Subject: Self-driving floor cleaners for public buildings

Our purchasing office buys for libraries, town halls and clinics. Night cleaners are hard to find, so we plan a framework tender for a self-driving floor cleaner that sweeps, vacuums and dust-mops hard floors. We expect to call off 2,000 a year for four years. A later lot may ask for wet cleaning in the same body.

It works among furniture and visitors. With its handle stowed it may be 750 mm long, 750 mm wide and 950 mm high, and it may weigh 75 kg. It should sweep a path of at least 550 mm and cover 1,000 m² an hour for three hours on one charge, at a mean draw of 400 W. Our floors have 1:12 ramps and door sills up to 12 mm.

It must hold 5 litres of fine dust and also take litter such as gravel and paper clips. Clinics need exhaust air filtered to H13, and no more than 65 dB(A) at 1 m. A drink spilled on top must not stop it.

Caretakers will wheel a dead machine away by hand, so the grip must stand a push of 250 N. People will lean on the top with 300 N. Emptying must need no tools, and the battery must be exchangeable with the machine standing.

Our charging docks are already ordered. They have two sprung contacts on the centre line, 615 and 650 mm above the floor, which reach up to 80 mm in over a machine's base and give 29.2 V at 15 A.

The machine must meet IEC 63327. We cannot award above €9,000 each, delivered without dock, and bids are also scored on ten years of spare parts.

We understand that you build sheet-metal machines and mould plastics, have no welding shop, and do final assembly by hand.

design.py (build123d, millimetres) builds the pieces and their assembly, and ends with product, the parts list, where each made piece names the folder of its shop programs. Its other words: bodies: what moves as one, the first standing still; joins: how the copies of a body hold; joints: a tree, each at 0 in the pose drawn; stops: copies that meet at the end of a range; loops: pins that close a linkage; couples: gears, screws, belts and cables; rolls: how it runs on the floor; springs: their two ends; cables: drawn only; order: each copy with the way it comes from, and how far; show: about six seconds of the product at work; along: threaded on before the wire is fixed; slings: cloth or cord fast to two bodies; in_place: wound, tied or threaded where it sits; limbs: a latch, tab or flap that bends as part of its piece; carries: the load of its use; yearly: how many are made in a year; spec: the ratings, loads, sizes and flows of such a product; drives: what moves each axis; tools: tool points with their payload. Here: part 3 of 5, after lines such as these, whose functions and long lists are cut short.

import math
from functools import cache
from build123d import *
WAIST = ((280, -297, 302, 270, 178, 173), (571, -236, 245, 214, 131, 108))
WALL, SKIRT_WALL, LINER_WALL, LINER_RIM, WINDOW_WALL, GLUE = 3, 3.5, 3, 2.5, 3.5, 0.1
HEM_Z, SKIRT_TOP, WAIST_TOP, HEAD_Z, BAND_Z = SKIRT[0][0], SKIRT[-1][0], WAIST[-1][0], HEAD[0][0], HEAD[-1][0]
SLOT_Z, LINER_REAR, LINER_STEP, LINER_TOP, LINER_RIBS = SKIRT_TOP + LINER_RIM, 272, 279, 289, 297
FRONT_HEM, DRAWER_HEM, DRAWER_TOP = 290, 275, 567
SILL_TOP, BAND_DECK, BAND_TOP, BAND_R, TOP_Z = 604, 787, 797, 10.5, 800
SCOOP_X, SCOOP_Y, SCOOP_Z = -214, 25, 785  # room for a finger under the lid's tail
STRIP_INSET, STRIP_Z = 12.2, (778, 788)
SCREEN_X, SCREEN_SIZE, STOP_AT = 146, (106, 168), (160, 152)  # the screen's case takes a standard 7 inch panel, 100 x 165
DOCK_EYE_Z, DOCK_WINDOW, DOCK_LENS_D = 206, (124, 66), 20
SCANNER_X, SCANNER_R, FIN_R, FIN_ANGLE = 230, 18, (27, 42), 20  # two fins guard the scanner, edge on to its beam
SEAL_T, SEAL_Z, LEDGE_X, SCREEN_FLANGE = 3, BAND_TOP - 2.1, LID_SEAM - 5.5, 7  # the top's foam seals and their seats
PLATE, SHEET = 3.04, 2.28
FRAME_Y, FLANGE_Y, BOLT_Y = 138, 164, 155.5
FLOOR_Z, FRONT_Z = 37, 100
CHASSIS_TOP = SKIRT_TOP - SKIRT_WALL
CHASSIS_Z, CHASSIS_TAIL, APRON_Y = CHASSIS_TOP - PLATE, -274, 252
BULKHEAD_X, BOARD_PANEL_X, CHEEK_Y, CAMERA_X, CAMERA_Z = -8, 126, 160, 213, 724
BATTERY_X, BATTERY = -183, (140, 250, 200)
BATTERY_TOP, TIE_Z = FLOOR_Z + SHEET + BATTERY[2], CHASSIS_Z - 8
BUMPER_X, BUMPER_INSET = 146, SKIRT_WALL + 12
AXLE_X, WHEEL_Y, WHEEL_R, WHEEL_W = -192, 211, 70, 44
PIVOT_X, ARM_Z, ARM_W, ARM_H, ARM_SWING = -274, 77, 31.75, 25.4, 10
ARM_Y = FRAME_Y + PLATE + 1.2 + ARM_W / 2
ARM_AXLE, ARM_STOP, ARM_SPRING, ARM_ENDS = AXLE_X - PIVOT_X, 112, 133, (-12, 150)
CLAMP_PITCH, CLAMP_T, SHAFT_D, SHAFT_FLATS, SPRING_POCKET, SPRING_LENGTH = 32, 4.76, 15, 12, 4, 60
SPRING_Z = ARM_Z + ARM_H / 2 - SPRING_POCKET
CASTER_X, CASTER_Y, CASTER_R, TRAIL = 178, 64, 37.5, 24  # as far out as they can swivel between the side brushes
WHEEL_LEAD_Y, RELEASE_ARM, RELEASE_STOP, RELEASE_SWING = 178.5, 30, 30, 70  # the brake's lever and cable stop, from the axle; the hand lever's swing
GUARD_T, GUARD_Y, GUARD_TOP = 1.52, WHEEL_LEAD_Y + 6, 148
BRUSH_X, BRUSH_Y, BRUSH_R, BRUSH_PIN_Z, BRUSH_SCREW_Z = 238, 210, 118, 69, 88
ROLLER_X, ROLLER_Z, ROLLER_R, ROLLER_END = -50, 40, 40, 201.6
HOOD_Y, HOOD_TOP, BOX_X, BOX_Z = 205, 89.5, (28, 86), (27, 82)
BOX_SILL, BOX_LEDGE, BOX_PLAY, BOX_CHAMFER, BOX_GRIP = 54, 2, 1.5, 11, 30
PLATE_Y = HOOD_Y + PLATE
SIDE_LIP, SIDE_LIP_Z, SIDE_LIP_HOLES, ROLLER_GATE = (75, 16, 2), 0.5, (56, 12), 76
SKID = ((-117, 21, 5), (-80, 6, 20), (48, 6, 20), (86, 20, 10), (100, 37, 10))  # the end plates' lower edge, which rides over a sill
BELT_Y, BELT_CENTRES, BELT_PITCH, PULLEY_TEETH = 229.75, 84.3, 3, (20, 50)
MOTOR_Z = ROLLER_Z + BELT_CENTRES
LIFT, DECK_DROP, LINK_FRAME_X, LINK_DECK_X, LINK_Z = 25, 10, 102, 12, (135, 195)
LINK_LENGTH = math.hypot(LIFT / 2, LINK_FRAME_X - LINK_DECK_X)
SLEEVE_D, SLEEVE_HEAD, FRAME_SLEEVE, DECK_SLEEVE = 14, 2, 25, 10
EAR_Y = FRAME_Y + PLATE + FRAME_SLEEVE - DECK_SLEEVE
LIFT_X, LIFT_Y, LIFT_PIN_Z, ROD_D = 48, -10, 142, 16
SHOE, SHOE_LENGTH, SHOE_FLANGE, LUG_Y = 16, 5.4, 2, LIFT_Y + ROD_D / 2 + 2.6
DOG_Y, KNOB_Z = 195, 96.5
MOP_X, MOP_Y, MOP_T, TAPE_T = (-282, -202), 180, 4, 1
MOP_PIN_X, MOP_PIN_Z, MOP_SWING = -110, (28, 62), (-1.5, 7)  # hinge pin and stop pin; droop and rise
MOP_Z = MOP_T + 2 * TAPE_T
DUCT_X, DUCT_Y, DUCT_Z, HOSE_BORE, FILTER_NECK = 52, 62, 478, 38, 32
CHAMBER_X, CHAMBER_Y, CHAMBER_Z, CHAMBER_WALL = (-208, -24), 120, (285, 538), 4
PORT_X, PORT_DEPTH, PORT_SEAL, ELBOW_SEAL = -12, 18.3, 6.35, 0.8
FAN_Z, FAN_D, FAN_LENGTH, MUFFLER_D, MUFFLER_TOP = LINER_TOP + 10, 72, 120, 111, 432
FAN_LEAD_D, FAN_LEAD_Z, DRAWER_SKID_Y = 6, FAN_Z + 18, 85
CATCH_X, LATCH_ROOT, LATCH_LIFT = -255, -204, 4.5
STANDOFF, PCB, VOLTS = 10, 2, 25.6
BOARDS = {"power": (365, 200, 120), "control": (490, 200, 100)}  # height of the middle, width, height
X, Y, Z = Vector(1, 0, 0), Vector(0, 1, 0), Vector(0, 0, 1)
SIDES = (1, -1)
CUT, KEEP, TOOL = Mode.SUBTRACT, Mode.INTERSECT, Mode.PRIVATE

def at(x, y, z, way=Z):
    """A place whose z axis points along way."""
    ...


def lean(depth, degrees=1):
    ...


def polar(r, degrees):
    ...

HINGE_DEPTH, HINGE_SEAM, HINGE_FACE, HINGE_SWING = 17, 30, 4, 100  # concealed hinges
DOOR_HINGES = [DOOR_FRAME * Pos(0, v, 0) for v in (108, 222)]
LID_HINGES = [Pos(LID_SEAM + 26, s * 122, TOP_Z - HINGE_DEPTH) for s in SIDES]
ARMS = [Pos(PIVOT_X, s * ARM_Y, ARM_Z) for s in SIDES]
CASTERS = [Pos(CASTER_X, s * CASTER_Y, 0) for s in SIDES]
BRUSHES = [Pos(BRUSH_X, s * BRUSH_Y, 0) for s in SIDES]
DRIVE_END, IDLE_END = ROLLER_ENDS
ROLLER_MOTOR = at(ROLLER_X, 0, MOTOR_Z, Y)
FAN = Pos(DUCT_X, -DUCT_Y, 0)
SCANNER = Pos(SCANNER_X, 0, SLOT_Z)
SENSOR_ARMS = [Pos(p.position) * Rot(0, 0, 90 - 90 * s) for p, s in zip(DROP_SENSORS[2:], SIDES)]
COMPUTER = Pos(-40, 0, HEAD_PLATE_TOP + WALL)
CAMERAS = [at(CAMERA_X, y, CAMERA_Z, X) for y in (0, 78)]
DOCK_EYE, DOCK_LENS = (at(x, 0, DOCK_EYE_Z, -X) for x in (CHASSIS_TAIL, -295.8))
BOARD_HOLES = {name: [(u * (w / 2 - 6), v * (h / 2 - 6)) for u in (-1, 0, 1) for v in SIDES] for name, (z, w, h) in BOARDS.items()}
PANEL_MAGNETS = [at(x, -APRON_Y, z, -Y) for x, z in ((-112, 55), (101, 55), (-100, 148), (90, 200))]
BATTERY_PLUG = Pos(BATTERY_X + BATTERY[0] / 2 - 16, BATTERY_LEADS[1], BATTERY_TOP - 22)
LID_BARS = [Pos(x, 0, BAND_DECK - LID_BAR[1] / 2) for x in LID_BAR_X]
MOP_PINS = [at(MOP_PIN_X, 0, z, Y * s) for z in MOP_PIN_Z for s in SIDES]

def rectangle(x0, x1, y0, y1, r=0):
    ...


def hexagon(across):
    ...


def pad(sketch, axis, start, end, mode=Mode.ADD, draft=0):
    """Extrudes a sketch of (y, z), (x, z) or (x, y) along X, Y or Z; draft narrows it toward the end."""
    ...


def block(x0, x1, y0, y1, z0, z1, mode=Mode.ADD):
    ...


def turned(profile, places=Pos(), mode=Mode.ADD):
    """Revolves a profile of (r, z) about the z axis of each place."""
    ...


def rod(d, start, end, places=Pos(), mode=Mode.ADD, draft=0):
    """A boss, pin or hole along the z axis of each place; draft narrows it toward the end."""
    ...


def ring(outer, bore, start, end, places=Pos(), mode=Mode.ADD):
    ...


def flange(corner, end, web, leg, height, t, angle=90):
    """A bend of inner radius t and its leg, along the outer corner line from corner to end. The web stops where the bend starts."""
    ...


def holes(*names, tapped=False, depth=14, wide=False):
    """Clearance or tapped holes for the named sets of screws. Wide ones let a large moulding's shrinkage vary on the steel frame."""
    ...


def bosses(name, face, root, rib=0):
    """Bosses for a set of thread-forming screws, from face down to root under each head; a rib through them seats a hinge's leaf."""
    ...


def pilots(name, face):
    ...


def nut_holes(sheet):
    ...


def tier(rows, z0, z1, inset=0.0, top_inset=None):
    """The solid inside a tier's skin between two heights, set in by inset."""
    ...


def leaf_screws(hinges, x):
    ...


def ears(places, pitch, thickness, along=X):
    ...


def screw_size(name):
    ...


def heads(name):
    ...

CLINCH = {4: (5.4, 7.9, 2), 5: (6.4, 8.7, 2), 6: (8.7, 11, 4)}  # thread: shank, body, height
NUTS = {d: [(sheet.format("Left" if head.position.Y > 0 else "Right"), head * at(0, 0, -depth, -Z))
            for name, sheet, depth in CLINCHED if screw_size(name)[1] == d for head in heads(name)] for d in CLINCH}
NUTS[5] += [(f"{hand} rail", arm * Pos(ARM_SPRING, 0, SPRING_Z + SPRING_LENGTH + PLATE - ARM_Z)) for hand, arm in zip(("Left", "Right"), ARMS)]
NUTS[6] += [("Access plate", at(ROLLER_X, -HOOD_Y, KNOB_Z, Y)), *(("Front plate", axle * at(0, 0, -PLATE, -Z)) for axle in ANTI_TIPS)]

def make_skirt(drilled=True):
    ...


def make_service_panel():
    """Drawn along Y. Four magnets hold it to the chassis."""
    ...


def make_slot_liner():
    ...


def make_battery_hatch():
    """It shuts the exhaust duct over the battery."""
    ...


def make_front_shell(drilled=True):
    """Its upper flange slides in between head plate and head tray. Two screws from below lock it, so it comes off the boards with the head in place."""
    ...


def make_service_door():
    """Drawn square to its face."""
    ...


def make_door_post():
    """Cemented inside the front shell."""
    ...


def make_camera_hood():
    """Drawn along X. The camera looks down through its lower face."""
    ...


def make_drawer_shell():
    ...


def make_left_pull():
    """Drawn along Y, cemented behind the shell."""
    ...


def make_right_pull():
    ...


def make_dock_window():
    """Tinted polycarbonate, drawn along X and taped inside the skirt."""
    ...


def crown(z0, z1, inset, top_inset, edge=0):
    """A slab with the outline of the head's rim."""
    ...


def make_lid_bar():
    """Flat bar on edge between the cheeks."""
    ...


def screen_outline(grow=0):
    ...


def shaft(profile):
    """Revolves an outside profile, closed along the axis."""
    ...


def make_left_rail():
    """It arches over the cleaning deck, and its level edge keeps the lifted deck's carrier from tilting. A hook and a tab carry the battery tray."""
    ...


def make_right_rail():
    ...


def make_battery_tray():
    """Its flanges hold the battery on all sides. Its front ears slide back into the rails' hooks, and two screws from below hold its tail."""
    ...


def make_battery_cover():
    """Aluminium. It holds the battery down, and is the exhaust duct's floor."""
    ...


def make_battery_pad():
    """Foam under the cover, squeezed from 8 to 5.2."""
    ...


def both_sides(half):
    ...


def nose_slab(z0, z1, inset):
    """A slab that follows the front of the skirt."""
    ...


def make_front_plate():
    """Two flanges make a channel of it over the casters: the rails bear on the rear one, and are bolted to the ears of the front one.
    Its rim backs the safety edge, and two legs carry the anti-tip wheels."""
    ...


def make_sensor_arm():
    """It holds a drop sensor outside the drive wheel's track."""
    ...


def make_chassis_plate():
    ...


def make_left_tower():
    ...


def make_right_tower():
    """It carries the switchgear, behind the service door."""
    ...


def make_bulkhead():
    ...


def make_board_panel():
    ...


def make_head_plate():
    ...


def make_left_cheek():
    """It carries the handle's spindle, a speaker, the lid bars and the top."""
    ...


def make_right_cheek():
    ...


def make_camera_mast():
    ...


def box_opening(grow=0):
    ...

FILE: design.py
def make_deck_carrier():
    """The links hold its ears. The actuator lifts it by the top of the long slot in its lug, and leaves it free to float when run out."""
    x0, x1, lug0, lug1, top = LINK_DECK_X - 16, LINK_DECK_X + 16, LIFT_X - SHOE, LIFT_X + SHOE, LIFT_PIN_Z + SHOE / 2
    with BuildPart() as carrier:
        block(x0, x1, 2 * PLATE - EAR_Y, EAR_Y - 2 * PLATE, HOOD_TOP, HOOD_TOP + PLATE)
        block(x1, lug1, LUG_Y + 2 * PLATE, LUG_Y + 21, HOOD_TOP, HOOD_TOP + PLATE)
        for s in SIDES:
            flange((x0, s * EAR_Y, HOOD_TOP), (x1, s * EAR_Y, HOOD_TOP), -Y * s, Z, LINK_Z[1] - HOOD_TOP, PLATE)
        flange((lug0, LUG_Y, HOOD_TOP), (lug1, LUG_Y, HOOD_TOP), Y, Z, top + 5 - HOOD_TOP, PLATE)
        pad(rectangle(LIFT_X - SHOE / 2 - 0.15, LIFT_X + SHOE / 2 + 0.15, top - SHOE - DECK_DROP - LIFT, top, 1), "Y", LUG_Y, LUG_Y + PLATE, CUT)
        holes("Carrier screw")
        nut_holes("Deck carrier")
    return carrier.part


def make_lift_shoe():
    """Acetal. It slides in the lug's slot and stands through it, for the deck's side play. It is shut in by the actuator's rod, whose pin has room in it for the swing of the links."""
    half = SHOE / 2
    with BuildPart() as shoe:
        pad(rectangle(-half - 4, half + 4, -half, half, 2), "Z", -SHOE_FLANGE, 0)
        pad(rectangle(-half, half, -half, half, 2), "Z", 0, SHOE_LENGTH, draft=0.6)
        pad(rectangle(-5.6, 5.6, -3.05, 3.05, 3), "Z", SHOE_LENGTH, -SHOE_FLANGE, CUT, draft=-1)
    return shoe.part


def make_lift_link():
    """Glass-filled nylon; its eyes run on steel sleeves."""
    face = FRAME_SLEEVE - 0.2
    with BuildPart() as link:
        block(-LINK_LENGTH, 0, -8, 8, face - 3, face)
        pad(rectangle(-LINK_LENGTH, 0, -1.2, 1.2), "Z", face - 2.8, 16, draft=1)
        for place, length in ((Pos(), FRAME_SLEEVE), (Pos(-LINK_LENGTH, 0), DECK_SLEEVE)):
            rod(SLEEVE_D + 7.6, face, face + 0.4 - length, place, draft=0.7)
            rod(SLEEVE_D + 0.05, FRAME_SLEEVE, face + 0.4 - length, place, CUT, draft=-0.55)
    return link.part


SLEEVE_BORE = 6.2


def sleeve_profile(length):
    r = SLEEVE_D / 2 - 0.08
    return [(r - 0.3, 0), (r, 0.3), (r, length), (9, length), (9, length + SLEEVE_HEAD)]


def pivot_sleeve(length):
    """Its screw clamps its whole end face to the sheet, which so takes the moment of a blow on the deck."""
    with BuildPart() as sleeve:
        shaft(sleeve_profile(length))
        rod(SLEEVE_BORE, 0, length + SLEEVE_HEAD, mode=CUT)
    return sleeve.part


def make_frame_sleeve():
    return pivot_sleeve(FRAME_SLEEVE)


def make_deck_sleeve():
    return pivot_sleeve(DECK_SLEEVE)


HOUSING_END, HOUSING_BORE, STUB_D, BEARING_BORE = HOOD_Y + 18, 22, 12.005, 11.995  # ISO 492 gives the bore 12 +0 -0.008
HOUSING = [(16.5, HOUSING_END), (17, HOUSING_END - 0.5), (17, PLATE_Y + 3), (28, PLATE_Y + 3), (28, PLATE_Y), (17, PLATE_Y), (17, HOOD_Y + 0.5), (16.5, HOOD_Y)]
HOUSING_SEAT = [(14.4, HOOD_Y), (13.995, HOOD_Y + 0.4), (13.995, HOOD_Y + 16), (HOUSING_BORE / 2, HOOD_Y + 16), (HOUSING_BORE / 2, HOUSING_END)]  # 28 M7 for two 6001-2RS C3


def make_bearing_housing():
    with BuildPart() as housing:
        turned(HOUSING + HOUSING_SEAT)
        rod(3.4, 1, -4, [DRIVE_END.inverse() * p for p in heads("Housing screw")], CUT)
    return housing.part


def stub_profile(seat, end):
    """A roller stub: 12 k5 for C3 bearings, a collar, and the pin that enters the roller."""
    return [(5.5, end), (STUB_D / 2, end - 0.5), (STUB_D / 2, seat), (8, seat), (8, ROLLER_END + 0.4), (5.95, ROLLER_END + 0.4), (5.95, 187), (3.5, 183)]


DRIVE_STUB, IDLE_STUB, STUB_FLAT = stub_profile(HOOD_Y, BELT_Y + 6.25), stub_profile(HOOD_Y + 4, HOOD_Y + 12), 5


def make_drive_stub():
    with BuildPart() as stub:
        shaft(DRIVE_STUB)
        rod(3.98, -10, 10, at(0, 0, DOG_Y, Y), CUT)
        block(-10, 10, -STUB_FLAT, -10, BELT_Y - 4, BELT_Y + 10, CUT)
    return stub.part


def make_idle_stub():
    with BuildPart() as stub:
        shaft(IDLE_STUB)
        rod(3.98, -10, 10, at(0, 0, DOG_Y, Y), CUT)
    return stub.part


CORE_D, CORE_WALL, CORE_END = 38.1, 1.5, ROLLER_END - 2.5


def make_roller_core():
    with BuildPart() as core:
        ring(CORE_D, CORE_D - 2 * CORE_WALL, -CORE_END, CORE_END)
    return core.part


def make_roller_plug():
    """Its notch takes the stub's cross pin; its rim keeps hair from the bearing."""
    r = CORE_D / 2 - CORE_WALL - 0.03
    with BuildPart() as plug:
        turned([(0, 0), (26, 0), (26, -2.5), (r, -2.5), (r - 0.15, -17), (r - 2, -17), (r - 2.2, -2.5), (8.7, -2.5), (8.5, -17), (0, -17)])
        pad(rectangle(-4.4, 4.4, -15.8, 15.8), "Z", -1, -12, draft=1)
        pad(rectangle(-2.3, 2.3, -13.6, 13.6), "Z", 1, -9.5, CUT, draft=1)
        turned([(0, 0), (6.2, 0), (6.03, -17), (0, -17)], mode=CUT)
    return plug.part


COVER_BORE, COVER_SEAT = 29.96, HOOD_Y + 12 - PLATE_Y  # for a 6001 in a tolerance ring


def make_end_cover(stock=0):
    """One thumb screw frees the roller. Its shoe carries the skid across the roller's gate. Its z axis points out of the deck's right end."""
    sole, half = SKID[2][1] - 1 - ROLLER_Z, ROLLER_GATE / 2
    lip_screws = ears([Pos(0, SIDE_LIP_Z + SIDE_LIP_HOLES[1] - ROLLER_Z)], SIDE_LIP_HOLES[0], 0)
    with BuildPart() as cover:
        with BuildSketch():
            Circle(ROLLER_R + 5.5)
            with Locations((0, KNOB_Z - ROLLER_Z - 10)):
                SlotCenterToCenter(20, 24, rotation=90)
        extrude(amount=WALL)
        ring(2 * ROLLER_R + 3.6, 2 * ROLLER_R - 1, -2.8, 0)
        block(-60, 60, -18, -60, -5, 5, CUT)
        pad([(-half - 5, 0), (-half - 15, -12, 5), (-half - 15, sole + 5, 3), (-half - 5, sole, 10), (half + 5, sole, 10), (half + 15, sole + 5, 3), (half + 15, -12, 5), (half + 5, 0)], "Z", 0, WALL)
        rod(6.6, 0, 10, lip_screws, draft=1)
        rod(2.45, 0, 8.2, lip_screws, CUT, draft=0.6)
        rod(36.6, 0, 13, draft=1)
        r = COVER_BORE / 2 - stock
        turned([(0, 0), (15.5, 0), (r, 15.5 - r), (r - stock / 2, COVER_SEAT), (11, COVER_SEAT), (11, 10.5), (0, 10.5)], mode=CUT)
        rod(6.6, -1, 5, Pos(0, KNOB_Z - ROLLER_Z), CUT)
    return cover.part


def guard_body(inset, start):
    r = 32 - inset
    return pad(rectangle(ROLLER_X - r, ROLLER_X + r, ROLLER_Z - r, MOTOR_Z + r, r - 0.5), "Y", start, 241 - inset, TOOL, draft=1)


def make_belt_guard():
    with BuildPart() as guard:
        add(guard_body(0, PLATE_Y))
        pad(rectangle(ROLLER_X - 47, ROLLER_X + 47, 104, 120, 5), "Y", PLATE_Y, PLATE_Y + 2.5)
        add(guard_body(2.2, PLATE_Y - 1), mode=CUT)
        holes("Guard screw")
    return guard.part


def box_body(inset, top):
    half, floor = HOOD_Y - BOX_PLAY - inset, BOX_Z[0] + inset
    bow = BOX_X[1] - BOX_CHAMFER - lean(inset, 22.5)
    body = pad(rectangle(BOX_X[0] + inset, BOX_X[1] - inset, -half, half, 6 - inset), "Z", top, floor, TOOL, draft=1)
    return body - pad([(bow, floor), (bow + 20, floor), (bow + 20, floor + 20)], "Y", -300, 300, TOOL)


def box_mouth(grow=0):
    return pad([(-196 - grow, 100), (-190 - grow, BOX_SILL - grow, 5), (190 + grow, BOX_SILL - grow, 5), (196 + grow, 100)], "X", -80, BOX_X[0] + 8, TOOL)


def make_debris_box():
    """The roller throws coarse dirt over its low rear wall."""
    with BuildPart() as box:
        add(box_body(0, BOX_Z[1]))
        pad(Pos(sum(BOX_X) / 2, 0) * rectangle(-BOX_GRIP / 2, BOX_GRIP / 2, -PLATE_Y - 24, 8 - HOOD_Y, 3), "Z", BOX_Z[1] - 2.2, BOX_Z[1])
        add(box_body(2.2, BOX_Z[1] + 1), mode=CUT)
        add(box_mouth(), mode=CUT)
    return box.part


def make_box_seal():
    """Closed-cell foam on the box's end, round its grip. It plugs the opening in the access plate, and is 0.8 larger all round."""
    with BuildPart() as seal:
        pad(Pos(-sum(BOX_X) / 2, -BOX_Z[1]) * box_opening(0.8), "Z", 0, 8)
        pad(rectangle(-BOX_GRIP / 2, BOX_GRIP / 2, -4, 0, 0.5), "Z", 0, 8, CUT)
    return seal.part


def make_hose_spigot():
    with BuildPart() as spigot:
        with BuildSketch():
            SlotOverall(78, 42, rotation=90)
        extrude(amount=3.5, taper=1)
        turned([(0, 1), (HOSE_BORE / 2, 1), (HOSE_BORE / 2 - 0.3, 31), (HOSE_BORE / 2 - 1, 32), (0, 32)])
        rod(33, 0, 33, mode=CUT, draft=0.6)
        rod(3.4, 1, -5, ears([Pos()], 62, 3.5, Y), CUT)
    return spigot.part


MOP_PIN_D, MOP_PIN_THREAD = 6, 11

MOP_PIN = [(MOP_PIN_D / 2 - 0.8, MOP_Y - 5), (MOP_PIN_D / 2, MOP_Y - 4.2), (MOP_PIN_D / 2, MOP_Y + 0.4), (5, MOP_Y + 0.4), (5, HOOD_Y)]


def make_mop_pin():
    with BuildPart() as pin:
        shaft(MOP_PIN)
        rod(5, HOOD_Y, HOOD_Y - MOP_PIN_THREAD, mode=CUT)
        rod(4.2, HOOD_Y, HOOD_Y - MOP_PIN_THREAD - 3, mode=CUT)
    return pin.part


def make_mop_plate():
    """It trails from the deck on two arms shaped as skis, and its weight presses the cloth down. The forks on the arms take it up when the deck lifts."""
    (x0, x1), (hinge, stop), root = MOP_X, MOP_PIN_Z, MOP_Z + 2 * SHEET
    front, rear = (MOP_PIN_X + s * MOP_PIN_D / 2 - polar(stop - hinge, angle)[1] for s, angle in zip(SIDES, MOP_SWING))
    fork = [(front + 4.4, stop + 6, 2), (front, stop + 6, 1), (front, stop - 6, 2), (rear, stop - 6, 2), (rear, stop + 6, 1), (rear - 5, stop + 6, 2)]
    arm = [(x0, root), (x1 + 3, root), (x1 + 3, 3, 2), (MOP_PIN_X + 7, hinge - 6.5, 6), *fork, (MOP_PIN_X - 25, hinge + 4, 10), (x0, MOP_Z + 15)]
    with BuildPart() as plate:
        block(x0, x1, 2 * SHEET - MOP_Y, MOP_Y - 2 * SHEET, MOP_Z, MOP_Z + SHEET)
        for s in SIDES:
            flange((x0, s * MOP_Y, MOP_Z), (x1, s * MOP_Y, MOP_Z), -Y * s, Z, 10, SHEET)
            pad(arm, "Y", s * (MOP_Y - SHEET), s * MOP_Y)
        rod(MOP_PIN_D + 0.3, 0, HOOD_Y, MOP_PINS[:2], CUT)
    return plate.part


def mop_layer(thickness):
    with BuildPart() as layer:
        pad(rectangle(*MOP_X, 5 - MOP_Y, MOP_Y - 5, 5), "Z", 0, thickness)
    return layer.part


def make_mop_cloth():
    """Microfibre, sewn to loop tape. Its tab lies under the skirt's tail, and peels it off the lifted plate for washing."""
    with BuildPart() as cloth:
        add(mop_layer(MOP_T))
        pad(rectangle(MOP_X[0] - 16, MOP_X[0] + 10, -25, 25, 8), "Z", 0, MOP_T)
    return cloth.part


# ======== Drawer and air path
def chamber_body(inset, top):
    x0, x1 = CHAMBER_X
    return pad(rectangle(x0 + inset, x1 - inset, inset - CHAMBER_Y, CHAMBER_Y - inset, 20 - inset), "Z", top, CHAMBER_Z[0] + inset, TOOL, draft=1)


CHAMBER_PORTS = [at(PORT_X, s * DUCT_Y, DUCT_Z, X) for s in SIDES]


def make_dust_chamber():
    """It slides on the liner's skids, and the runners guide its rim. Dirty air enters by the left port and leaves by the right."""
    rim = CHAMBER_Z[1]
    with BuildPart() as chamber:
        add(chamber_body(0, rim))
        pad(both_sides([(-228, 88, 10), (-205, FRAME_Y - 4.7, 20), (CHAMBER_X[1] + 8, FRAME_Y - 4.7, 8)]), "Z", rim - WALL, rim)
        rod(46, 0, -15, CHAMBER_PORTS, draft=-1)
        add(chamber_body(CHAMBER_WALL, rim + 1), mode=CUT)
        pad(cover_outline(1.2 - CHAMBER_WALL), "Z", rim, rim - 3, CUT, draft=30)  # lead-in for the gasket
        rod(HOSE_BORE + 0.3, 0, -20, CHAMBER_PORTS, CUT, draft=0.55)
        bosses("Drawer screw", WALL, DRAWER_TOP - rim + 1)
        rod(3.6, rim - WALL - DRAWER_TOP, -16, heads("Drawer screw"), CUT, draft=1)
        rod(6.4, -4, -12, heads("Latch screw"), draft=1)
        pilots("Latch screw", 3)
    return chamber.part


def cover_outline(grow):
    return rectangle(CHAMBER_X[0] - grow, CHAMBER_X[1] + grow, -CHAMBER_Y - grow, CHAMBER_Y + grow, 20 + grow)


COVER_Z, COVER_SPIGOT = CHAMBER_Z[1], -CHAMBER_WALL - 5.2


def make_chamber_cover():
    """It plugs into the chamber; the foam round its spigot is squeezed from 7 to 5.2."""
    with BuildPart() as cover:
        pad(cover_outline(COVER_SPIGOT), "Z", COVER_Z, COVER_Z - 10, draft=0.6)
        pad(cover_outline(COVER_SPIGOT - 2.5), "Z", COVER_Z, COVER_Z - 11, CUT, draft=-0.6)
        pad(cover_outline(4.5), "Z", COVER_Z, COVER_Z + WALL)
        for y in range(-80, 81, 40):  # ribs, which are also its grip
            pad(rectangle(CHAMBER_X[0] + 12, CHAMBER_X[1] - 12, y - 1.2, y + 1.2), "Z", COVER_Z + WALL, COVER_Z + 17, draft=1)
    return cover.part


def make_cover_gasket():
    with BuildPart() as gasket:
        pad(cover_outline(COVER_SPIGOT + 7), "Z", 0, 7)
        pad(cover_outline(COVER_SPIGOT), "Z", 0, 7, CUT)
    return gasket.part


def make_port_gasket():
    """Foam, thick enough to stay squeezed when the drawer settles back on its latch and runners."""
    with BuildPart() as gasket:
        ring(54, 36, 0, PORT_SEAL)
    return gasket.part


def make_drawer_strut():
    """Cemented between the chamber and the foot of the drawer's shell."""
    with BuildPart() as strut:
        pad(rectangle(-80, 80, 310, 356, 10), "X", -300, -195, draft=1)
        add(chamber_body(-GLUE, CHAMBER_Z[1]), mode=CUT)
        pad(rectangle(-77, 77, 313, 353, 7), "X", -300, -208, CUT, draft=1)
        add(tier(WAIST, FRONT_HEM, WAIST_TOP, WALL + GLUE), mode=KEEP)
    return strut.part


def latch_profile():
    top, barb = CHAMBER_Z[0], CATCH_X + 0.1
    return [(-172, top), (-272, top), (-291, 266), (-299, 266), (-299, 263), (-290, 263), (-271, top - 3), (barb, top - 3), (barb + 0.1, LINER_STEP - 2),
            (barb + 1, LINER_STEP - 2), (barb + 7, top - 3), (-172, top - 3)]


def make_drawer_latch():
    with BuildPart() as latch:
        pad(latch_profile(), "Y", -20, 20)
        holes("Latch screw", depth=4)
    return latch.part


RUNNER_LENGTH, RUNNER_LIP = 132, 18.6
RUNNER = [(0, -8), (4, -8), (4, RUNNER_LIP), (12, RUNNER_LIP), (12, 23), (0, 23)]
RUNNERS = [at(-80, s * FRAME_Y, 520) * Rot(0, 0, 90 + 90 * s) for s in SIDES]


def make_drawer_runner():
    with BuildPart() as runner:
        pad(RUNNER, "X", -RUNNER_LENGTH / 2, RUNNER_LENGTH / 2)
        rod(4.5, 1, -5, [RUNNERS[1].inverse() * p for p in heads("Runner screw")], CUT)
    return runner.part


ELBOW_FACE, ELBOW_DROP = BULKHEAD_X + SHEET + ELBOW_SEAL - DUCT_X, 56
ELBOW_FLANGE = [(-47, 0, 6), (0, -29, 22), (47, 0, 6), (0, 29, 22)]


def elbow_bore():
    return turned([(0, -17), (17, -17, 16.5), (17 + lean(150, 0.6), 133), (0, 133)], at(0, 0, 0, -X), TOOL)


def make_duct_elbow():
    with BuildPart() as elbow:
        turned([(0, -20.5), (20.5, -20.5, 20), (21, -ELBOW_FACE), (0, -ELBOW_FACE)], at(0, 0, 0, -X))
        pad(ELBOW_FLANGE, "X", ELBOW_FACE, ELBOW_FACE + 4)
        for s in SIDES:  # draft on the flange's face
            add(pad([(ELBOW_FACE + 4, s * 4), (ELBOW_FACE + 3.6, s * 30), (ELBOW_FACE + 5, s * 30)], "Y", -50, 50, TOOL) - rod(41.9, 0, 80, at(0, 0, 0, -X), TOOL), mode=CUT)
        rod(HOSE_BORE + 1.1, -1, -ELBOW_DROP, draft=0.55)
        add(elbow_bore(), mode=CUT)
        rod(32.6, -ELBOW_DROP, -2, mode=CUT, draft=0.6)
        rod(4.5, 1, -5, ears([at(ELBOW_FACE, 0, 0, X)], 68, 4), CUT)
    return elbow.part


def make_elbow_gasket():
    """Rubber, squeezed from 1 to 0.8."""
    with BuildPart() as gasket:
        pad(ELBOW_FLANGE, "Z", 0, 1)
        rod(36, 0, 1, mode=CUT)
        rod(4.5, 0, 1, ears([Pos()], 68, 0), CUT)
    return gasket.part


def fan_lead_notch(grow=0):
    """Open below, so that the muffler goes down over the fan's lead."""
    r = FAN_LEAD_D / 2 + 0.4 + grow
    return pad([(-r - 1.5, LINER_TOP - 1), (r + 1.5, LINER_TOP - 1), (r, FAN_LEAD_Z + r, 3), (-r, FAN_LEAD_Z + r, 3)], "Y", 45, MUFFLER_D / 2 + 5, TOOL)


def make_muffler():
    """It presses the fan between its two rubber mounts."""
    with BuildPart() as muffler:
        rod(MUFFLER_D, LINER_TOP, MUFFLER_TOP, draft=1)
        with BuildSketch(Plane.XY.offset(LINER_TOP)):
            for angle in (60, 120):
                SlotCenterToCenter(124, 14, rotation=angle)
        extrude(amount=4, taper=1)
        rod(MUFFLER_D - 2 * WALL, LINER_TOP, MUFFLER_TOP - WALL, mode=CUT, draft=1)
        rod(HOSE_BORE + 4, 0, MUFFLER_TOP, mode=CUT)
        add(fan_lead_notch(), mode=CUT)
        rod(4.1, 1, -4, [FAN.inverse() * p for p in heads("Muffler screw")], CUT)
    return muffler.part


def make_fan_mount():
    """Its bead is squeezed flat, and its bore grips the elbow."""
    with BuildPart() as mount:
        turned([(18.4, -10), (25, -10), (25.7, -11.2), (26.8, -11.2), (27.5, -10), (42, -10), (42, 12), (FAN_D / 2, 12), (FAN_D / 2, 0), (18.4, 0)])
    return mount.part


LINING_Z = FAN_LEAD_Z + 5
LINING = (100, 8, MUFFLER_TOP - WALL - LINING_Z)  # across, wall, length


def make_muffler_lining():
    with BuildPart() as lining:
        ring(LINING[0], LINING[0] - 2 * LINING[1], 0, LINING[2])
    return lining.part


# ======== Boards
def bare_board(name):
    with BuildPart() as board:
        with BuildSketch():
            Rectangle(*BOARDS[name][1:])
            with Locations(*BOARD_HOLES[name]):
                Circle(1.6, mode=CUT)
        extrude(amount=PCB)
    return board.part


def make_power_board():
    return bare_board("power")


def make_control_board():
    return bare_board("control")


# ======== Bought parts
@cache
def make_screw(kind, d, length):
    with BuildPart() as screw:
        tip = [(0, -length), (0.1 * d, -length), (d / 2, 0.8 * d - length)] if kind == "TAPPING" else [(0, -length), (0.38 * d, -length), (d / 2, 0.12 * d - length)]
        if kind == "ISO4762":
            r, h = 0.75 * d + 0.5, d
            head = [(r, 0), (r, 0.9 * h), (0.9 * r, h)]
        elif kind == "ISO7380":
            r, h = min(0.95 * d, 5.25), 0.55 * d
            head = [(r, 0), (r, 0.15 * h), (0.9 * r, 0.4 * h), (0.42 * r, h)]
        else:
            r, h = 0.945 * d, 0.83 * d
            head = [(r, 0), (r, 0.58 * h), (0.67 * r, h)]
        turned([*tip, (d / 2, 0), *head, (0, h)])
        with BuildSketch(Plane.XY.offset(h)):
            if kind == "TAPPING":
                Rectangle(d, 0.2 * d)
                Rectangle(0.2 * d, d)
            else:
                RegularPolygon(d * (0.47 if kind == "ISO4762" else 0.35), 6)
        extrude(amount=-0.55 * h, mode=CUT)
    return screw.part


def screws(name):
    return [place * make_screw(*screw_size(name)) for place in heads(name)]


def make_revolved(*profile):
    with BuildPart() as part:
        turned(profile)
    return part.part


def make_sleeve(outer, bore, length):
    return make_revolved((bore / 2, 0), (outer / 2, 0), (outer / 2, length), (bore / 2, length))


def make_thin_nut():
    with BuildPart() as nut:
        pad(hexagon(8), "Z", 0, 2.5)
        turned([(2.5, 0), (3.9, 0), (4.7, 0.6), (4.7, 1.9), (3.9, 2.5), (2.5, 2.5)], mode=KEEP)
    return nut.part


def clinch_nuts(d):
    shank, body, height = CLINCH[d]
    nut = make_revolved((d / 2, -0.9), (shank / 2, -0.9), (shank / 2, 0), (body / 2, 0), (body / 2, height), (d / 2, height))
    return [place * nut for sheet, place in NUTS[d]]


def make_edge_clip():
    gap = GUARD_Y - WHEEL_LEAD_Y
    with BuildPart() as clip:
        block(-5, 5, 4, gap + GUARD_T + 1, -10, 1.5)
        ring(9.6, 6.2, -7, -3)
        block(-5, 5, gap, gap + GUARD_T, -10, 0, CUT)
    return clip.part


def make_cable_tie():
    with BuildPart() as tie:
        block(-9, 9, -6, 6, 6.5, 8)
        block(-4, 4, -3, 3, 4, 7)
        ring(9.6, 7.2, -2, 2, at(0, 0, 0, X))
    return tie.part


def make_led():
    with BuildPart() as led:
        turned([(0, 0), (2.9, 0), (2.9, 1), (2.5, 1), (2.5, 8.6, 2.4), (0, 8.6)])
        for s in SIDES:
            block(s, s * 1.5, -0.25, 0.25, -4, 0)
    return led.part


def make_thermistor():
    with BuildPart() as sensor:
        pad(rectangle(-11, 0, -4, 4, 2), "Z", 0, 4)
    return sensor.part


def make_dowel(d, length):
    return make_revolved((0, 0), (0.4 * d, 0), (d / 2, 0.1 * d), (d / 2, length - 0.1 * d), (0.4 * d, length), (0, length))


def make_set_screw(length):
    return make_revolved((0, 0), (2, 0), (2, 0.48 - length), (1.55, -length), (0, -length))


def make_stud_axle(d, length, width):
    """The threaded stud and inner race of a ball-bearing roller."""
    with BuildPart() as axle:
        shaft([(d / 2, -length), (d / 2, 0), (d, 0), (d, 1), (0.7 * d, 1), (0.7 * d, width + 1.2), (d, width + 1.2), (d, width + 2.5)])
        with BuildSketch(Plane.XY.offset(width + 2.5)):
            RegularPolygon(0.38 * d, 6)
        extrude(amount=-3, mode=CUT)
    return axle.part


def make_stud_wheel(d, r, width):
    bore = 0.7 * d + 0.05
    return make_revolved((bore, 1.1), (r, 1.1, width / 4), (r, width + 1.1, width / 4), (bore, width + 1.1))


def make_safety_edge():
    """A rubber hose on a clip profile. The skirt lies on it, and a touch sends a pressure wave to the switch. It is drawn solid"""
    middle = FRONT_Z + PLATE / 2
    with BuildPart() as edge:
        add(nose_slab(middle - 5, middle + 5, SKIRT_WALL - 0.3))
        fillet(edge.edges().filter_by(GeomType.CIRCLE), 4.5)
        add([nose_slab(middle - 5, middle + 5, BUMPER_INSET + 7), nose_slab(FRONT_Z + 0.2, FRONT_Z + PLATE - 0.2, BUMPER_INSET)], mode=CUT)
    return edge.part


def make_clip(groove, outer, thickness):
    with BuildPart() as clip:
        ring(outer, groove, 0, thickness)
        block(0, outer, -0.39 * min(groove, 9), 0.39 * min(groove, 9), 0, thickness, CUT)
    return clip.part


BRAKE_R, BRAKE_W = 34, 18


def make_hub_stator():
    """Shaft, bearings, windings, encoder, driver and brake of the hub servo; z points outward and y up.
    A Bowden cable from the stop above it lifts the lever that frees the brake; the lever is drawn fixed"""
    inner, end, shoulder, line = -WHEEL_W / 2, FRAME_Y + PLATE + 2.5 - WHEEL_Y, ARM_Y + ARM_W / 2 + 0.2 - WHEEL_Y, WHEEL_LEAD_Y - WHEEL_Y
    with BuildPart() as stator:
        shaft([(SHAFT_D / 2, end), (SHAFT_D / 2, shoulder), (12, shoulder), (12, inner + 5), (52, inner + 5), (52, -inner - 6), (BRAKE_R - 3, -inner - 6), (BRAKE_R - 3, BRAKE_W - inner - 3)])
        block(10, RELEASE_ARM + 4, -4, 4, line - 1.5, line + 1.5)
        pad([(4, 10), (10, 4), (RELEASE_ARM + 4, RELEASE_STOP - 6), (RELEASE_ARM + 4, RELEASE_STOP), (RELEASE_ARM - 4, RELEASE_STOP), (RELEASE_ARM - 4, 18)], "Z", line + 2, line + 4)
        block(RELEASE_ARM - 4, RELEASE_ARM + 4, RELEASE_STOP - 6, RELEASE_STOP, line - 4, line + 4)
        for s in SIDES:
            block(-10, 10, s * SHAFT_FLATS / 2, s * 10, end, shoulder, CUT)
    return stator.part


def make_release_base():
    """Inside are the drum for both cables, a detent at each end, and a switch that bars driving while the brakes are freed."""
    with BuildPart() as base:
        add(make_module(50, 36, 26, 64, 4, 4.5))
        shaft([(4, 26), (4, 36), (7, 36), (7, 38)])
        rod(4, 26, 34, [Pos(-13, 6), Rot(0, 0, RELEASE_SWING) * Pos(-13, -6)])
    return base.part


def make_release_lever():
    with BuildPart() as lever:
        rod(20, 26.1, 35.9)
        pad(rectangle(-60, 0, -4, 4, 3), "Z", 28, 35.9)
        rod(8.04, 26, 36, mode=CUT)
    return lever.part


def make_hub_rotor():
    w = WHEEL_W / 2
    drum = [(BRAKE_R, w - 2), (BRAKE_R, w + BRAKE_W, 3), (0, w + BRAKE_W), (0, w + BRAKE_W - 2.8), (BRAKE_R - 2.5, w + BRAKE_W - 2.8), (BRAKE_R - 2.5, w - 5.8)]
    return make_revolved((12.05, -w), (60, -w), (60, w), (50, w), (46, w - 2), *drum, (52.5, w - 5.8), (52.5, 4.8 - w), (12.05, 4.8 - w))


def make_tyre():
    w = WHEEL_W / 2
    return make_revolved((60, -w), (WHEEL_R, -w, 6), (WHEEL_R, w, 6), (60, w))


def make_caster_plate():
    with BuildPart() as plate:
        pad(rectangle(-31, 31, -31, 31, 6), "Z", FRONT_Z - 3, FRONT_Z)
        shaft([(23, FRONT_Z - 3), (23, FRONT_Z - 9), (6, FRONT_Z - 9), (6, FRONT_Z - 15.2), (11, FRONT_Z - 15.2), (11, FRONT_Z - 18)])
        rod(6.6, 1, -4, [CASTERS[0].inverse() * p for p in heads("Caster screw")[:4]], CUT)
    return plate.part


def make_caster_fork():
    with BuildPart() as fork:
        rod(46, FRONT_Z - 15.1, FRONT_Z - 9.1)
        for s in SIDES:
            pad([(15, FRONT_Z - 12), (-16, FRONT_Z - 12), (-TRAIL - 12, CASTER_R - 9, 7), (-TRAIL + 6, CASTER_R - 9, 7)], "Y", s * 13, s * 15.5)
        rod(8, -18, 18, at(-TRAIL, 0, CASTER_R, Y))
    return fork.part


def make_caster_wheel():
    return make_revolved((4.05, -12.8), (10, -12.8), (12, -8), (26, -8), (28, -11.5), (CASTER_R, -11.5, 6), (CASTER_R, 11.5, 6), (28, 11.5), (26, 8), (12, 8), (10, 12.8), (4.05, 12.8))


def tapped(place, name, start, depth, count):
    """The screws that count picks from a set, as tapped holes of the bought unit that stands at place."""
    d = screw_size(name)[1]
    local = [place.inverse() * p for p in heads(name)[count]]
    return [{"male": False, "d": d, "pitch": {3: 0.5, 4: 0.7}[d], "from": list((p * Pos(0, 0, -start)).position), "to": list((p * Pos(0, 0, -start - depth)).position)} for p in local]


def thread(d, pitch, start, end, male=False):
    return {"male": male, "d": d, "pitch": pitch, "from": list(start), "to": list(end)}


def pulley_r(teeth):
    return teeth * BELT_PITCH / (2 * math.pi) - 0.38


ANTENNAS = [Pos(-55, s * 42, 46) for s in SIDES]
THREADS = {
    "Brush gearmotor": tapped(BRUSHES[0], "Gearmotor screw", PLATE, 7, slice(4)),
    "Lift actuator": tapped(Pos(LIFT_X, LIFT_Y), "Actuator screw", PLATE, 9, slice(4)),
    "Roller motor": tapped(ROLLER_MOTOR, "Motor screw", PLATE, 9, slice(4)),
    "Depth camera": tapped(CAMERAS[0], "Camera screw", SHEET, 5, slice(2)),
    "Colour camera": tapped(CAMERAS[1], "Camera screw", SHEET, 5, slice(2, 4)),
    "Motor pulley": [thread(4, 0.7, (0, -9, -10), (0, -4, -10))],
    "Roller pulley": [thread(4, 0.7, (0, -23, 0), (0, -6, 0))],
    "Computer": [thread(6, 0.75, p.position, p.position - Z * 8) for p in ANTENNAS],
}


def tap(name):
    for t in THREADS[name]:
        way = Vector(t["to"]) - Vector(t["from"])
        rod(t["d"], -1, way.length + 0.6, at(*t["from"], way), CUT)


def make_brush_gearmotor():
    face = FRONT_Z + PLATE
    with BuildPart() as motor:
        shaft([(12.5, face - 2), (12.5, face), (21, face), (21, face + 36), (18, face + 36), (18, face + 93), (6, face + 93), (6, face + 96)])
        turned([(0, face - 6), (4.03, face - 6), (4.03, face + 8), (8, face + 8), (8, face + 14), (0, face + 14)], mode=CUT)
        tap("Brush gearmotor")
    return motor.part


def make_gearmotor_shaft():
    face = FRONT_Z + PLATE
    with BuildPart() as output:
        shaft([(4, 79), (4, face + 8.1), (7.8, face + 8.1), (7.8, face + 13.9)])
        block(3, 5, -5, 5, 78, 94, CUT)
    return output.part


def make_side_bristles():
    """A crimped ring of nylon tufts. Free, they hang 5 lower; they are drawn as the floor bends them"""
    with BuildPart() as bristles:
        turned([(28, 56), (35.98, 56), (36.1, 47.5), (42, 47.5), (BRUSH_R, 2.2), (BRUSH_R - 4, 0), (28, 43)])
        gap = pad([(48, -0.3), (BRUSH_R + 1, -1.2), (BRUSH_R + 1, 1.2), (48, 0.3)], "Z", 0, 48, TOOL)
        add([Rot(0, 0, angle) * gap for angle in range(0, 360, 6)], mode=CUT)
    return bristles.part


def make_roller_bristles():
    """A sleeve with six rows of nylon bristles, in a chevron that carries dirt to the middle. Free, it is 84 across; it is drawn as the floor bends it"""
    with BuildSketch() as rows:
        Circle(CORE_D / 2 + 1.5)
        for angle in (0, 60, 120):
            Rectangle(2 * ROLLER_R - 0.1, 3, rotation=angle)
    half = Solid.extrude_linear_with_rotation(rows.face(), (0, 0, 0), (0, 0, CORE_END - 0.5), 75)
    with BuildPart() as bristles:
        add([half, half.mirror(Plane.XY)])
        rod(CORE_D + 0.1, -CORE_END, CORE_END, mode=CUT)
    return bristles.part


def make_roller_motor():
    with BuildPart() as motor:
        shaft([(28.5, HOOD_Y - 95), (28.5, HOOD_Y), (12.5, HOOD_Y), (12.5, HOOD_Y + 2)])
        turned([(0, HOOD_Y - 70), (14, HOOD_Y - 70), (14, HOOD_Y - 14), (4.03, HOOD_Y - 14), (4.03, HOOD_Y + 3), (0, HOOD_Y + 3)], mode=CUT)
        tap("Roller motor")
    return motor.part


def make_roller_rotor():
    with BuildPart() as rotor:
        shaft([(13.5, HOOD_Y - 69.9), (13.5, HOOD_Y - 14.1), (4, HOOD_Y - 14.1), (4, BELT_Y + 6)])
        block(-5, 5, -3.5, -5, HOOD_Y + 8, BELT_Y + 7, CUT)
    return rotor.part


def make_motor_pulley():
    r = pulley_r(PULLEY_TEETH[0])
    with BuildPart() as pulley:
        turned([(4.01, -14), (9, -14), (9, -6.25), (r + 3, -6.25), (r + 3, -5), (r, -5), (r, 5), (r + 3, 5), (r + 3, 6.25), (4.01, 6.25)])
        tap("Motor pulley")
    return pulley.part


def make_roller_pulley():
    with BuildPart() as pulley:
        ring(2 * pulley_r(PULLEY_TEETH[1]), 12.03, -6.25, 6.25)
        ring(16, 12.03, HOOD_Y + 16 - BELT_Y, 0)
        tap("Roller pulley")
    return pulley.part


def make_belt():
    """The teeth of belt and pulleys are left off"""
    small, large = (pulley_r(teeth) + 0.02 for teeth in PULLEY_TEETH)
    slant = math.degrees(math.asin((large - small) / BELT_CENTRES))
    with BuildPart() as belt:
        for back, mode in ((1.3, Mode.ADD), (0, CUT)):
            (ax, ay), (bx, by) = polar(large + back, -slant), polar(small + back, -slant)
            by -= BELT_CENTRES
            with BuildSketch():
                with BuildLine():
                    ThreePointArc((ax, ay), (0, large + back), (-ax, ay))
                    Line((-ax, ay), (-bx, by))
                    ThreePointArc((-bx, by), (0, -BELT_CENTRES - small - back), (bx, by))
                    Line((bx, by), (ax, ay))
                make_face()
            extrude(amount=4.5, both=True, mode=mode)
    return belt.part


def make_thumb_screw():
    with BuildPart() as knob:
        shaft([(3, -10), (3, 0), (6, 0), (6, 10), (12, 10), (12, 15)])
        rod(2, 9, 16, [Pos(*polar(12.4, a)) for a in range(0, 360, 20)], CUT)
    return knob.part


ROD_TOP = CHASSIS_Z - LIFT - 6


def make_lift_actuator():
    guide = ROD_D / 2 + 1.05
    with BuildPart() as actuator:
        pad(rectangle(-21, 21, -56, 22, 6), "Z", CHASSIS_Z - 24, CHASSIS_Z)
        rod(30, CHASSIS_Z - 59, CHASSIS_Z - 20)
        rod(32, CHASSIS_Z - 78, CHASSIS_Z - 20, Pos(0, -37))
        rod(ROD_D + 0.1, 0, ROD_TOP, mode=CUT)
        block(-guide, guide, -guide, guide, ROD_TOP - 10 - DECK_DROP, ROD_TOP + LIFT, CUT)
        tap("Lift actuator")
    return actuator.part


def make_lift_rod():
    nut = ROD_D / 2 + 1
    with BuildPart() as ram:
        block(-nut, nut, -nut, nut, ROD_TOP - 10, ROD_TOP)
        rod(ROD_D, LIFT_PIN_Z - 7, ROD_TOP)
        rod(6, -10, 10, at(0, 0, LIFT_PIN_Z, Y), CUT)
    return ram.part


def make_battery():
    """Its handle and its socket for power and CAN are sunk in its top."""
    length, width, height = BATTERY
    socket = Pos(-BATTERY_X, 0, height - BATTERY_TOP) * BATTERY_PLUG
    with BuildPart() as battery:
        Box(length, width, height, align=(Align.CENTER, Align.CENTER, Align.MIN))
        chamfer(battery.edges(), 4)
        block(-34, 34, -50, 50, height - 30, height, CUT)
        block(-9, 9, -50, 50, height - 9, height)
        add([socket * block(-30, 20, -40, 28, 0, 30, TOOL), socket * block(-8, 8, -18, 18, -10, 0, TOOL)], mode=CUT)
    return battery.part


def make_battery_plug():
    with BuildPart() as connector:
        pad(rectangle(-12, 12, -22, 22, 3), "Z", 0, 22)
        block(-8.02, 8.02, -18.02, 18.02, -10, 0)  # its contacts grip; they are drawn as a tight nose
    return connector.part


def make_fan():
    """Housing, diffuser and motor; the air passes round the motor."""
    r = FAN_D / 2
    with BuildPart() as fan:
        turned([(18, 0), (r, 0), (r, FAN_LENGTH), (17, FAN_LENGTH), (17, FAN_LENGTH - 6), (r - 3, FAN_LENGTH - 20), (r - 3, 3), (18, 3)])
        rod(44, 18, 86)
        add([Rot(0, 0, a) * block(20, r - 1, -1, 1, 30, 84, TOOL) for a in range(0, 360, 60)])
        turned([(0, 40), (9, 40), (9, 76), (3.03, 76), (3.03, 87), (0, 87)], mode=CUT)
    return fan.part


def make_fan_impeller():
    with BuildPart() as impeller:
        shaft([(8.5, 40.1), (8.5, 75.9), (3, 75.9), (3, 88), (27, 88), (27, 90), (8, 96), (3, 108)])
        blade = pad([(4, 89), (26.5, 89), (26.5, 99), (14, 110), (4, 106)], "Y", -0.5, 0.5, TOOL)
        add([Rot(0, 0, a) * blade for a in range(0, 360, 40)])
    return impeller.part


def make_dust_bag():
    """Its rubber neck plugs into the chamber's left port."""
    with BuildPart() as bag:
        for t, mode in ((0, Mode.ADD), (1, CUT)):
            corners = [(t - 106, 296 + t, 12), (106 - t, 296 + t, 12), (109 - t, 524 - t, 12), (t - 10, 524 - t, 12), (t - 10, 428 - t, 12), (t - 108, 428 - t, 12)]
            pad(corners, "X", -196 + t, -36 - t, mode)
        rod(HOSE_BORE + 1.4, -6, -24.5, CHAMBER_PORTS[0])
        rod(70, -PORT_DEPTH, -24.5, CHAMBER_PORTS[0])
        rod(33, 0, -30, CHAMBER_PORTS[0], CUT)
    return bag.part


def make_filter():
    """A pleated cartridge; its neck plugs into the right port in a rubber sleeve."""
    with BuildPart() as cartridge:
        pad([polar(43 if k % 2 else 31, k * 6) for k in range(60)], "Z", -22, -165)
        rod(88, -PORT_DEPTH, -23)
        rod(88, -164, -170)
        rod(FILTER_NECK, -6, -20)
        rod(56, -23, -164, mode=CUT)
        rod(FILTER_NECK - 3, 0, -30, mode=CUT)
    return cartridge.part


def make_scanner_base():
    with BuildPart() as base:
        pad(rectangle(-SCANNER_R - 1, SCANNER_R + 1, -33, 33, 5), "Z", 0, 3)
        shaft([(SCANNER_R, 3), (SCANNER_R, 13), (6, 13), (6, 18), (10, 18), (10, 22)])
        rod(3.4, 1, -4, [SCANNER.inverse() * p for p in heads("Scanner screw")], CUT)
    return base.part


def make_scanner_head():
    with BuildPart() as head:
        turned([(6.05, 13.2), (SCANNER_R, 13.2), (SCANNER_R - 0.5, 36, 3), (0, 36), (0, 22.2), (10.2, 22.2), (10.2, 17.9), (6.05, 17.9)])
        rod(7, SCANNER_R - 4, SCANNER_R, [at(0, s * 5, 27, X) for s in SIDES], CUT)
    return head.part


def make_module(length, width, height, pitch, ear, hole, eyes=(), eye=8):
    """A boxed module with two fixing ears along x, and round lenses or openings in its face."""
    with BuildPart() as module:
        pad(rectangle(-length / 2, length / 2, -width / 2, width / 2, 3), "Z", 0, height)
        with BuildSketch():
            SlotCenterToCenter(pitch, 2.6 * hole)
            with GridLocations(pitch, 0, 2, 1):
                Circle(hole / 2, mode=CUT)
        extrude(amount=ear)
        for x in eyes:
            rod(eye, height - 1, height, Pos(x, 0), CUT)
    return module.part


def make_drop_sensor():
    with BuildPart() as sensor:
        add(make_module(22, 14, 18, 32, 2.5, 3.4, (-2.5, 2.5), 4))
        block(-4.7, 4.7, -3.1, 3.1, -9, 0)
        block(-3.95, 3.95, -2.3, 2.3, -9, -3, CUT)  # socket for a JST PH plug, 3 ways
    return sensor.part


def make_main_switch():
    with BuildPart() as switch:
        add(make_module(50, 50, 30, 64, 4, 4.5))
        rod(38, 30, 36)
        block(-19, 19, -4, 4, 36, 50)
    return switch.part


def make_camera(name, width, depth, eyes):
    with BuildPart() as camera:
        pad(rectangle(-width / 2, width / 2, -12.5, 12.5, 8), "Z", 0, depth)
        rod(11, depth - 1, depth, [Pos(x, 0) for x in eyes], CUT)
        tap(name)
    return camera.part


def make_floor_camera():
    with BuildPart() as camera:
        block(-42, 42, -9, 9, -20, -2.5 - GLUE)
        pad(rectangle(-36, 36, -5.5, 5.5, 4), "Z", -3, -0.5)
        rod(7, -1, 0, [Pos(x, 0) for x in (-26, 0, 26)], CUT)
    return camera.part


def make_computer():
    with BuildPart() as computer:
        block(-75, 75, -60, 60, 0, 46)
        pad(rectangle(-70, 70, -76, 76, 4), "Z", 0, 2)
        add([block(x, x + 5, -61, 61, 32, 47, TOOL) for x in range(-40, 70, 8)], mode=CUT)
        rod(4.5, 1, -3, [COMPUTER.inverse() * p for p in heads("Computer screw")], CUT)
        tap("Computer")
    return computer.part


def make_screen():
    width = SCREEN_SIZE[1] / 2 + SCREEN_FLANGE
    with BuildPart() as screen:
        pad(screen_outline(), "Z", -12, 0)
        pad(screen_outline(SCREEN_FLANGE), "Z", SEAL_Z - TOP_Z - 2, SEAL_Z - TOP_Z)
        for s in SIDES:
            pad(rectangle(s * 29, s * 41, -width - 9, width + 9, 3), "Z", -12, -10)
        block(-30, 30, -45, 45, -20, -12)
        rod(3.4, 1, -3, [Pos(-SCREEN_X, 0, -TOP_Z) * p for p in heads("Screen screw")], CUT)
    return screen.part


def make_push_label():
    """It reads from the tail: free the brakes with the lever behind the side door; at a sill, stow the handle and lift the nose by its grip"""
    with BuildPart() as label:
        pad(rectangle(-30, 30, -70, 70, 4), "Z", 0, 0.25)
    return label.part


STOP_STROKE = 4


def make_stop_switch():
    with BuildPart() as switch:
        shaft([(13.5, 2.5), (13.5, 0), (11, 0), (11, -16), (10.5, -16), (10.5, -42)])
        block(-4.05, 4.05, -4.05, 4.05, -10, 3, CUT)
        block(-6, 6, -6, 6, -13 - STOP_STROKE, -10, CUT)
    return switch.part


def make_stop_button():
    with BuildPart() as button:
        turned([(0, 2.5 + STOP_STROKE), (14, 2.5 + STOP_STROKE), (16.5, 18, 2.5), (0, 19)])
        block(-4, 4, -4, 4, -10, 8)
        block(-5.9, 5.9, -5.9, 5.9, -13, -10)
    return button.part


def hinge_arm():
    return block(-2.5, 2.5, -4, 4, -38, 0, TOOL)


def make_hinge_base():
    """The fixed leaf of a concealed friction hinge; its pocket stops the arm at both ends."""
    with BuildPart() as base:
        block(-20, 7, -8, 8, -10, HINGE_FACE)
        block(-22, -19, -8, 8, -4, 8)
        block(-24, -4, -19, 19, HINGE_FACE - 2.5, HINGE_FACE)
        far, edge = polar(40, 270 - HINGE_SWING), polar(2.5, 180 - HINGE_SWING)
        pad([(2.5, 0), (2.5, -40), (-40, -40), (far[0] + edge[0], far[1] + edge[1]), edge], "Y", -4.1, 4.1, CUT)
        ring(8.2, 4, -4.1, 4.1, at(0, 0, 0, Y), CUT)
        rod(4, -8, 8, at(0, 0, 0, Y))
        rod(3.4, 1, -3, leaf_screws([Pos()], -14), CUT)
    return base.part


def make_hinge_neck():
    with BuildPart() as neck:
        ring(78, 70, -4, 4, at(0, 0, 0, Y))
        block(-50, 2.5, -5, 5, -50, HINGE_FACE, KEEP)
        add(hinge_arm())
        rod(7.8, -4, 4, at(0, 0, 0, Y))
        block(-56, -36, -19, 19, HINGE_FACE - 2.5, HINGE_FACE)
        rod(4.04, -5, 5, at(0, 0, 0, Y), CUT)
        rod(3.4, 1, -3, leaf_screws([Pos()], -46), CUT)
    return neck.part


def make_light_strip():
    """It stands on edge and shines outward; its ends lie on both sides of the finger scoop."""
    with BuildPart() as strip:
        add(crown(*STRIP_Z, STRIP_INSET - 2, STRIP_INSET - 2))
        add(crown(*STRIP_Z, STRIP_INSET + 0.2, STRIP_INSET), mode=CUT)
        block(-300, 0, -SCOOP_Y - 8, SCOOP_Y + 8, 0, TOP_Z, CUT)
    return strip.part


HOSE_Z = (HOOD_TOP + 3.5, DUCT_Z - ELBOW_DROP + 24)


def make_hose():
    """Wire-reinforced stretch hose with two cuffs."""
    r, length = HOSE_BORE / 2, HOSE_Z[1] - HOSE_Z[0]
    folds = [(r + (3 if k % 2 else 1), 26 + k * (length - 52) / 60) for k in range(61)]
    return make_revolved((r, 0), (r + 2, 0), (r + 2, 24), *folds, (r + 2, length - 24), (r + 2, length), (r, length))


def copies(piece, places, own=Pos()):
    return [place * own * piece for place in places]


BUFFERS = [arm * Pos(ARM_SPRING, 0, SPRING_Z + SPRING_LENGTH - ARM_Z) for arm in ARMS]
BULKHEAD_PORTS = [at(BULKHEAD_X, s * DUCT_Y, DUCT_Z, -X) for s in SIDES]

if __name__ == "__main__":
    magnet, cross_pin = make_revolved((0, 0), (5, 0), (5, 3), (0, 3)), make_dowel(4, 26)
    hinge_base, hinge_neck = make_hinge_base(), make_hinge_neck()
    assembly = Compound(children=[
        Pos() * make_left_rail(),  # Left rail-1
        Pos() * make_right_rail(),  # Right rail-1

        Pos() * make_battery_tray(),  # Battery tray-1
        Pos() * make_battery_cover(),  # Battery cover-1
        Pos() * make_battery_hatch(),  # Battery hatch-1
        *copies(make_battery_pad(), [Pos(BATTERY_X + s * 54, 0, CHASSIS_TOP - 8) for s in SIDES]),  # Battery pad
        Pos() * make_front_plate(),  # Front plate-1
        *copies(make_sensor_arm(), SENSOR_ARMS),  # Sensor arm
        Pos() * make_chassis_plate(),  # Chassis plate-1
        Pos() * make_left_tower(),  # Left tower-1
        Pos() * make_right_tower(),  # Right tower-1
        Pos() * make_bulkhead(),  # Bulkhead-1
        Pos() * make_board_panel(),  # Board panel-1
        Pos() * make_head_plate(),  # Head plate-1
        Pos() * make_left_cheek(),  # Left cheek-1
        Pos() * make_right_cheek(),  # Right cheek-1
        *copies(make_lid_bar(), LID_BARS),  # Lid bar
        Pos() * make_camera_mast(),  # Camera mast-1
        Pos() * make_skirt(),  # Skirt-1
        Pos() * make_service_panel(),  # Service panel-1
        *copies(magnet, PANEL_MAGNETS),  # Panel magnet
        Pos() * make_dock_window(),  # Dock window-1
        DOCK_LENS * make_revolved((0, 0), (DOCK_LENS_D / 2, 0), (DOCK_LENS_D / 2, 2), (0, 2)),  # Dock lens-1
        Pos() * make_slot_liner(),  # Slot liner-1
        Pos() * make_front_shell(),  # Front shell-1
        Pos() * make_service_door(),  # Service door-1
        Pos() * make_door_post(),  # Door post-1
        *copies(hinge_base, DOOR_HINGES + LID_HINGES),  # Hinge base
        *copies(hinge_neck, DOOR_HINGES + LID_HINGES),  # Hinge neck
        Pos() * make_camera_hood(),  # Camera hood-1
        Pos() * make_drawer_shell(),  # Drawer shell-1
        Pos() * make_left_pull(),  # Left pull-1
        Pos() * make_right_pull(),  # Right pull-1
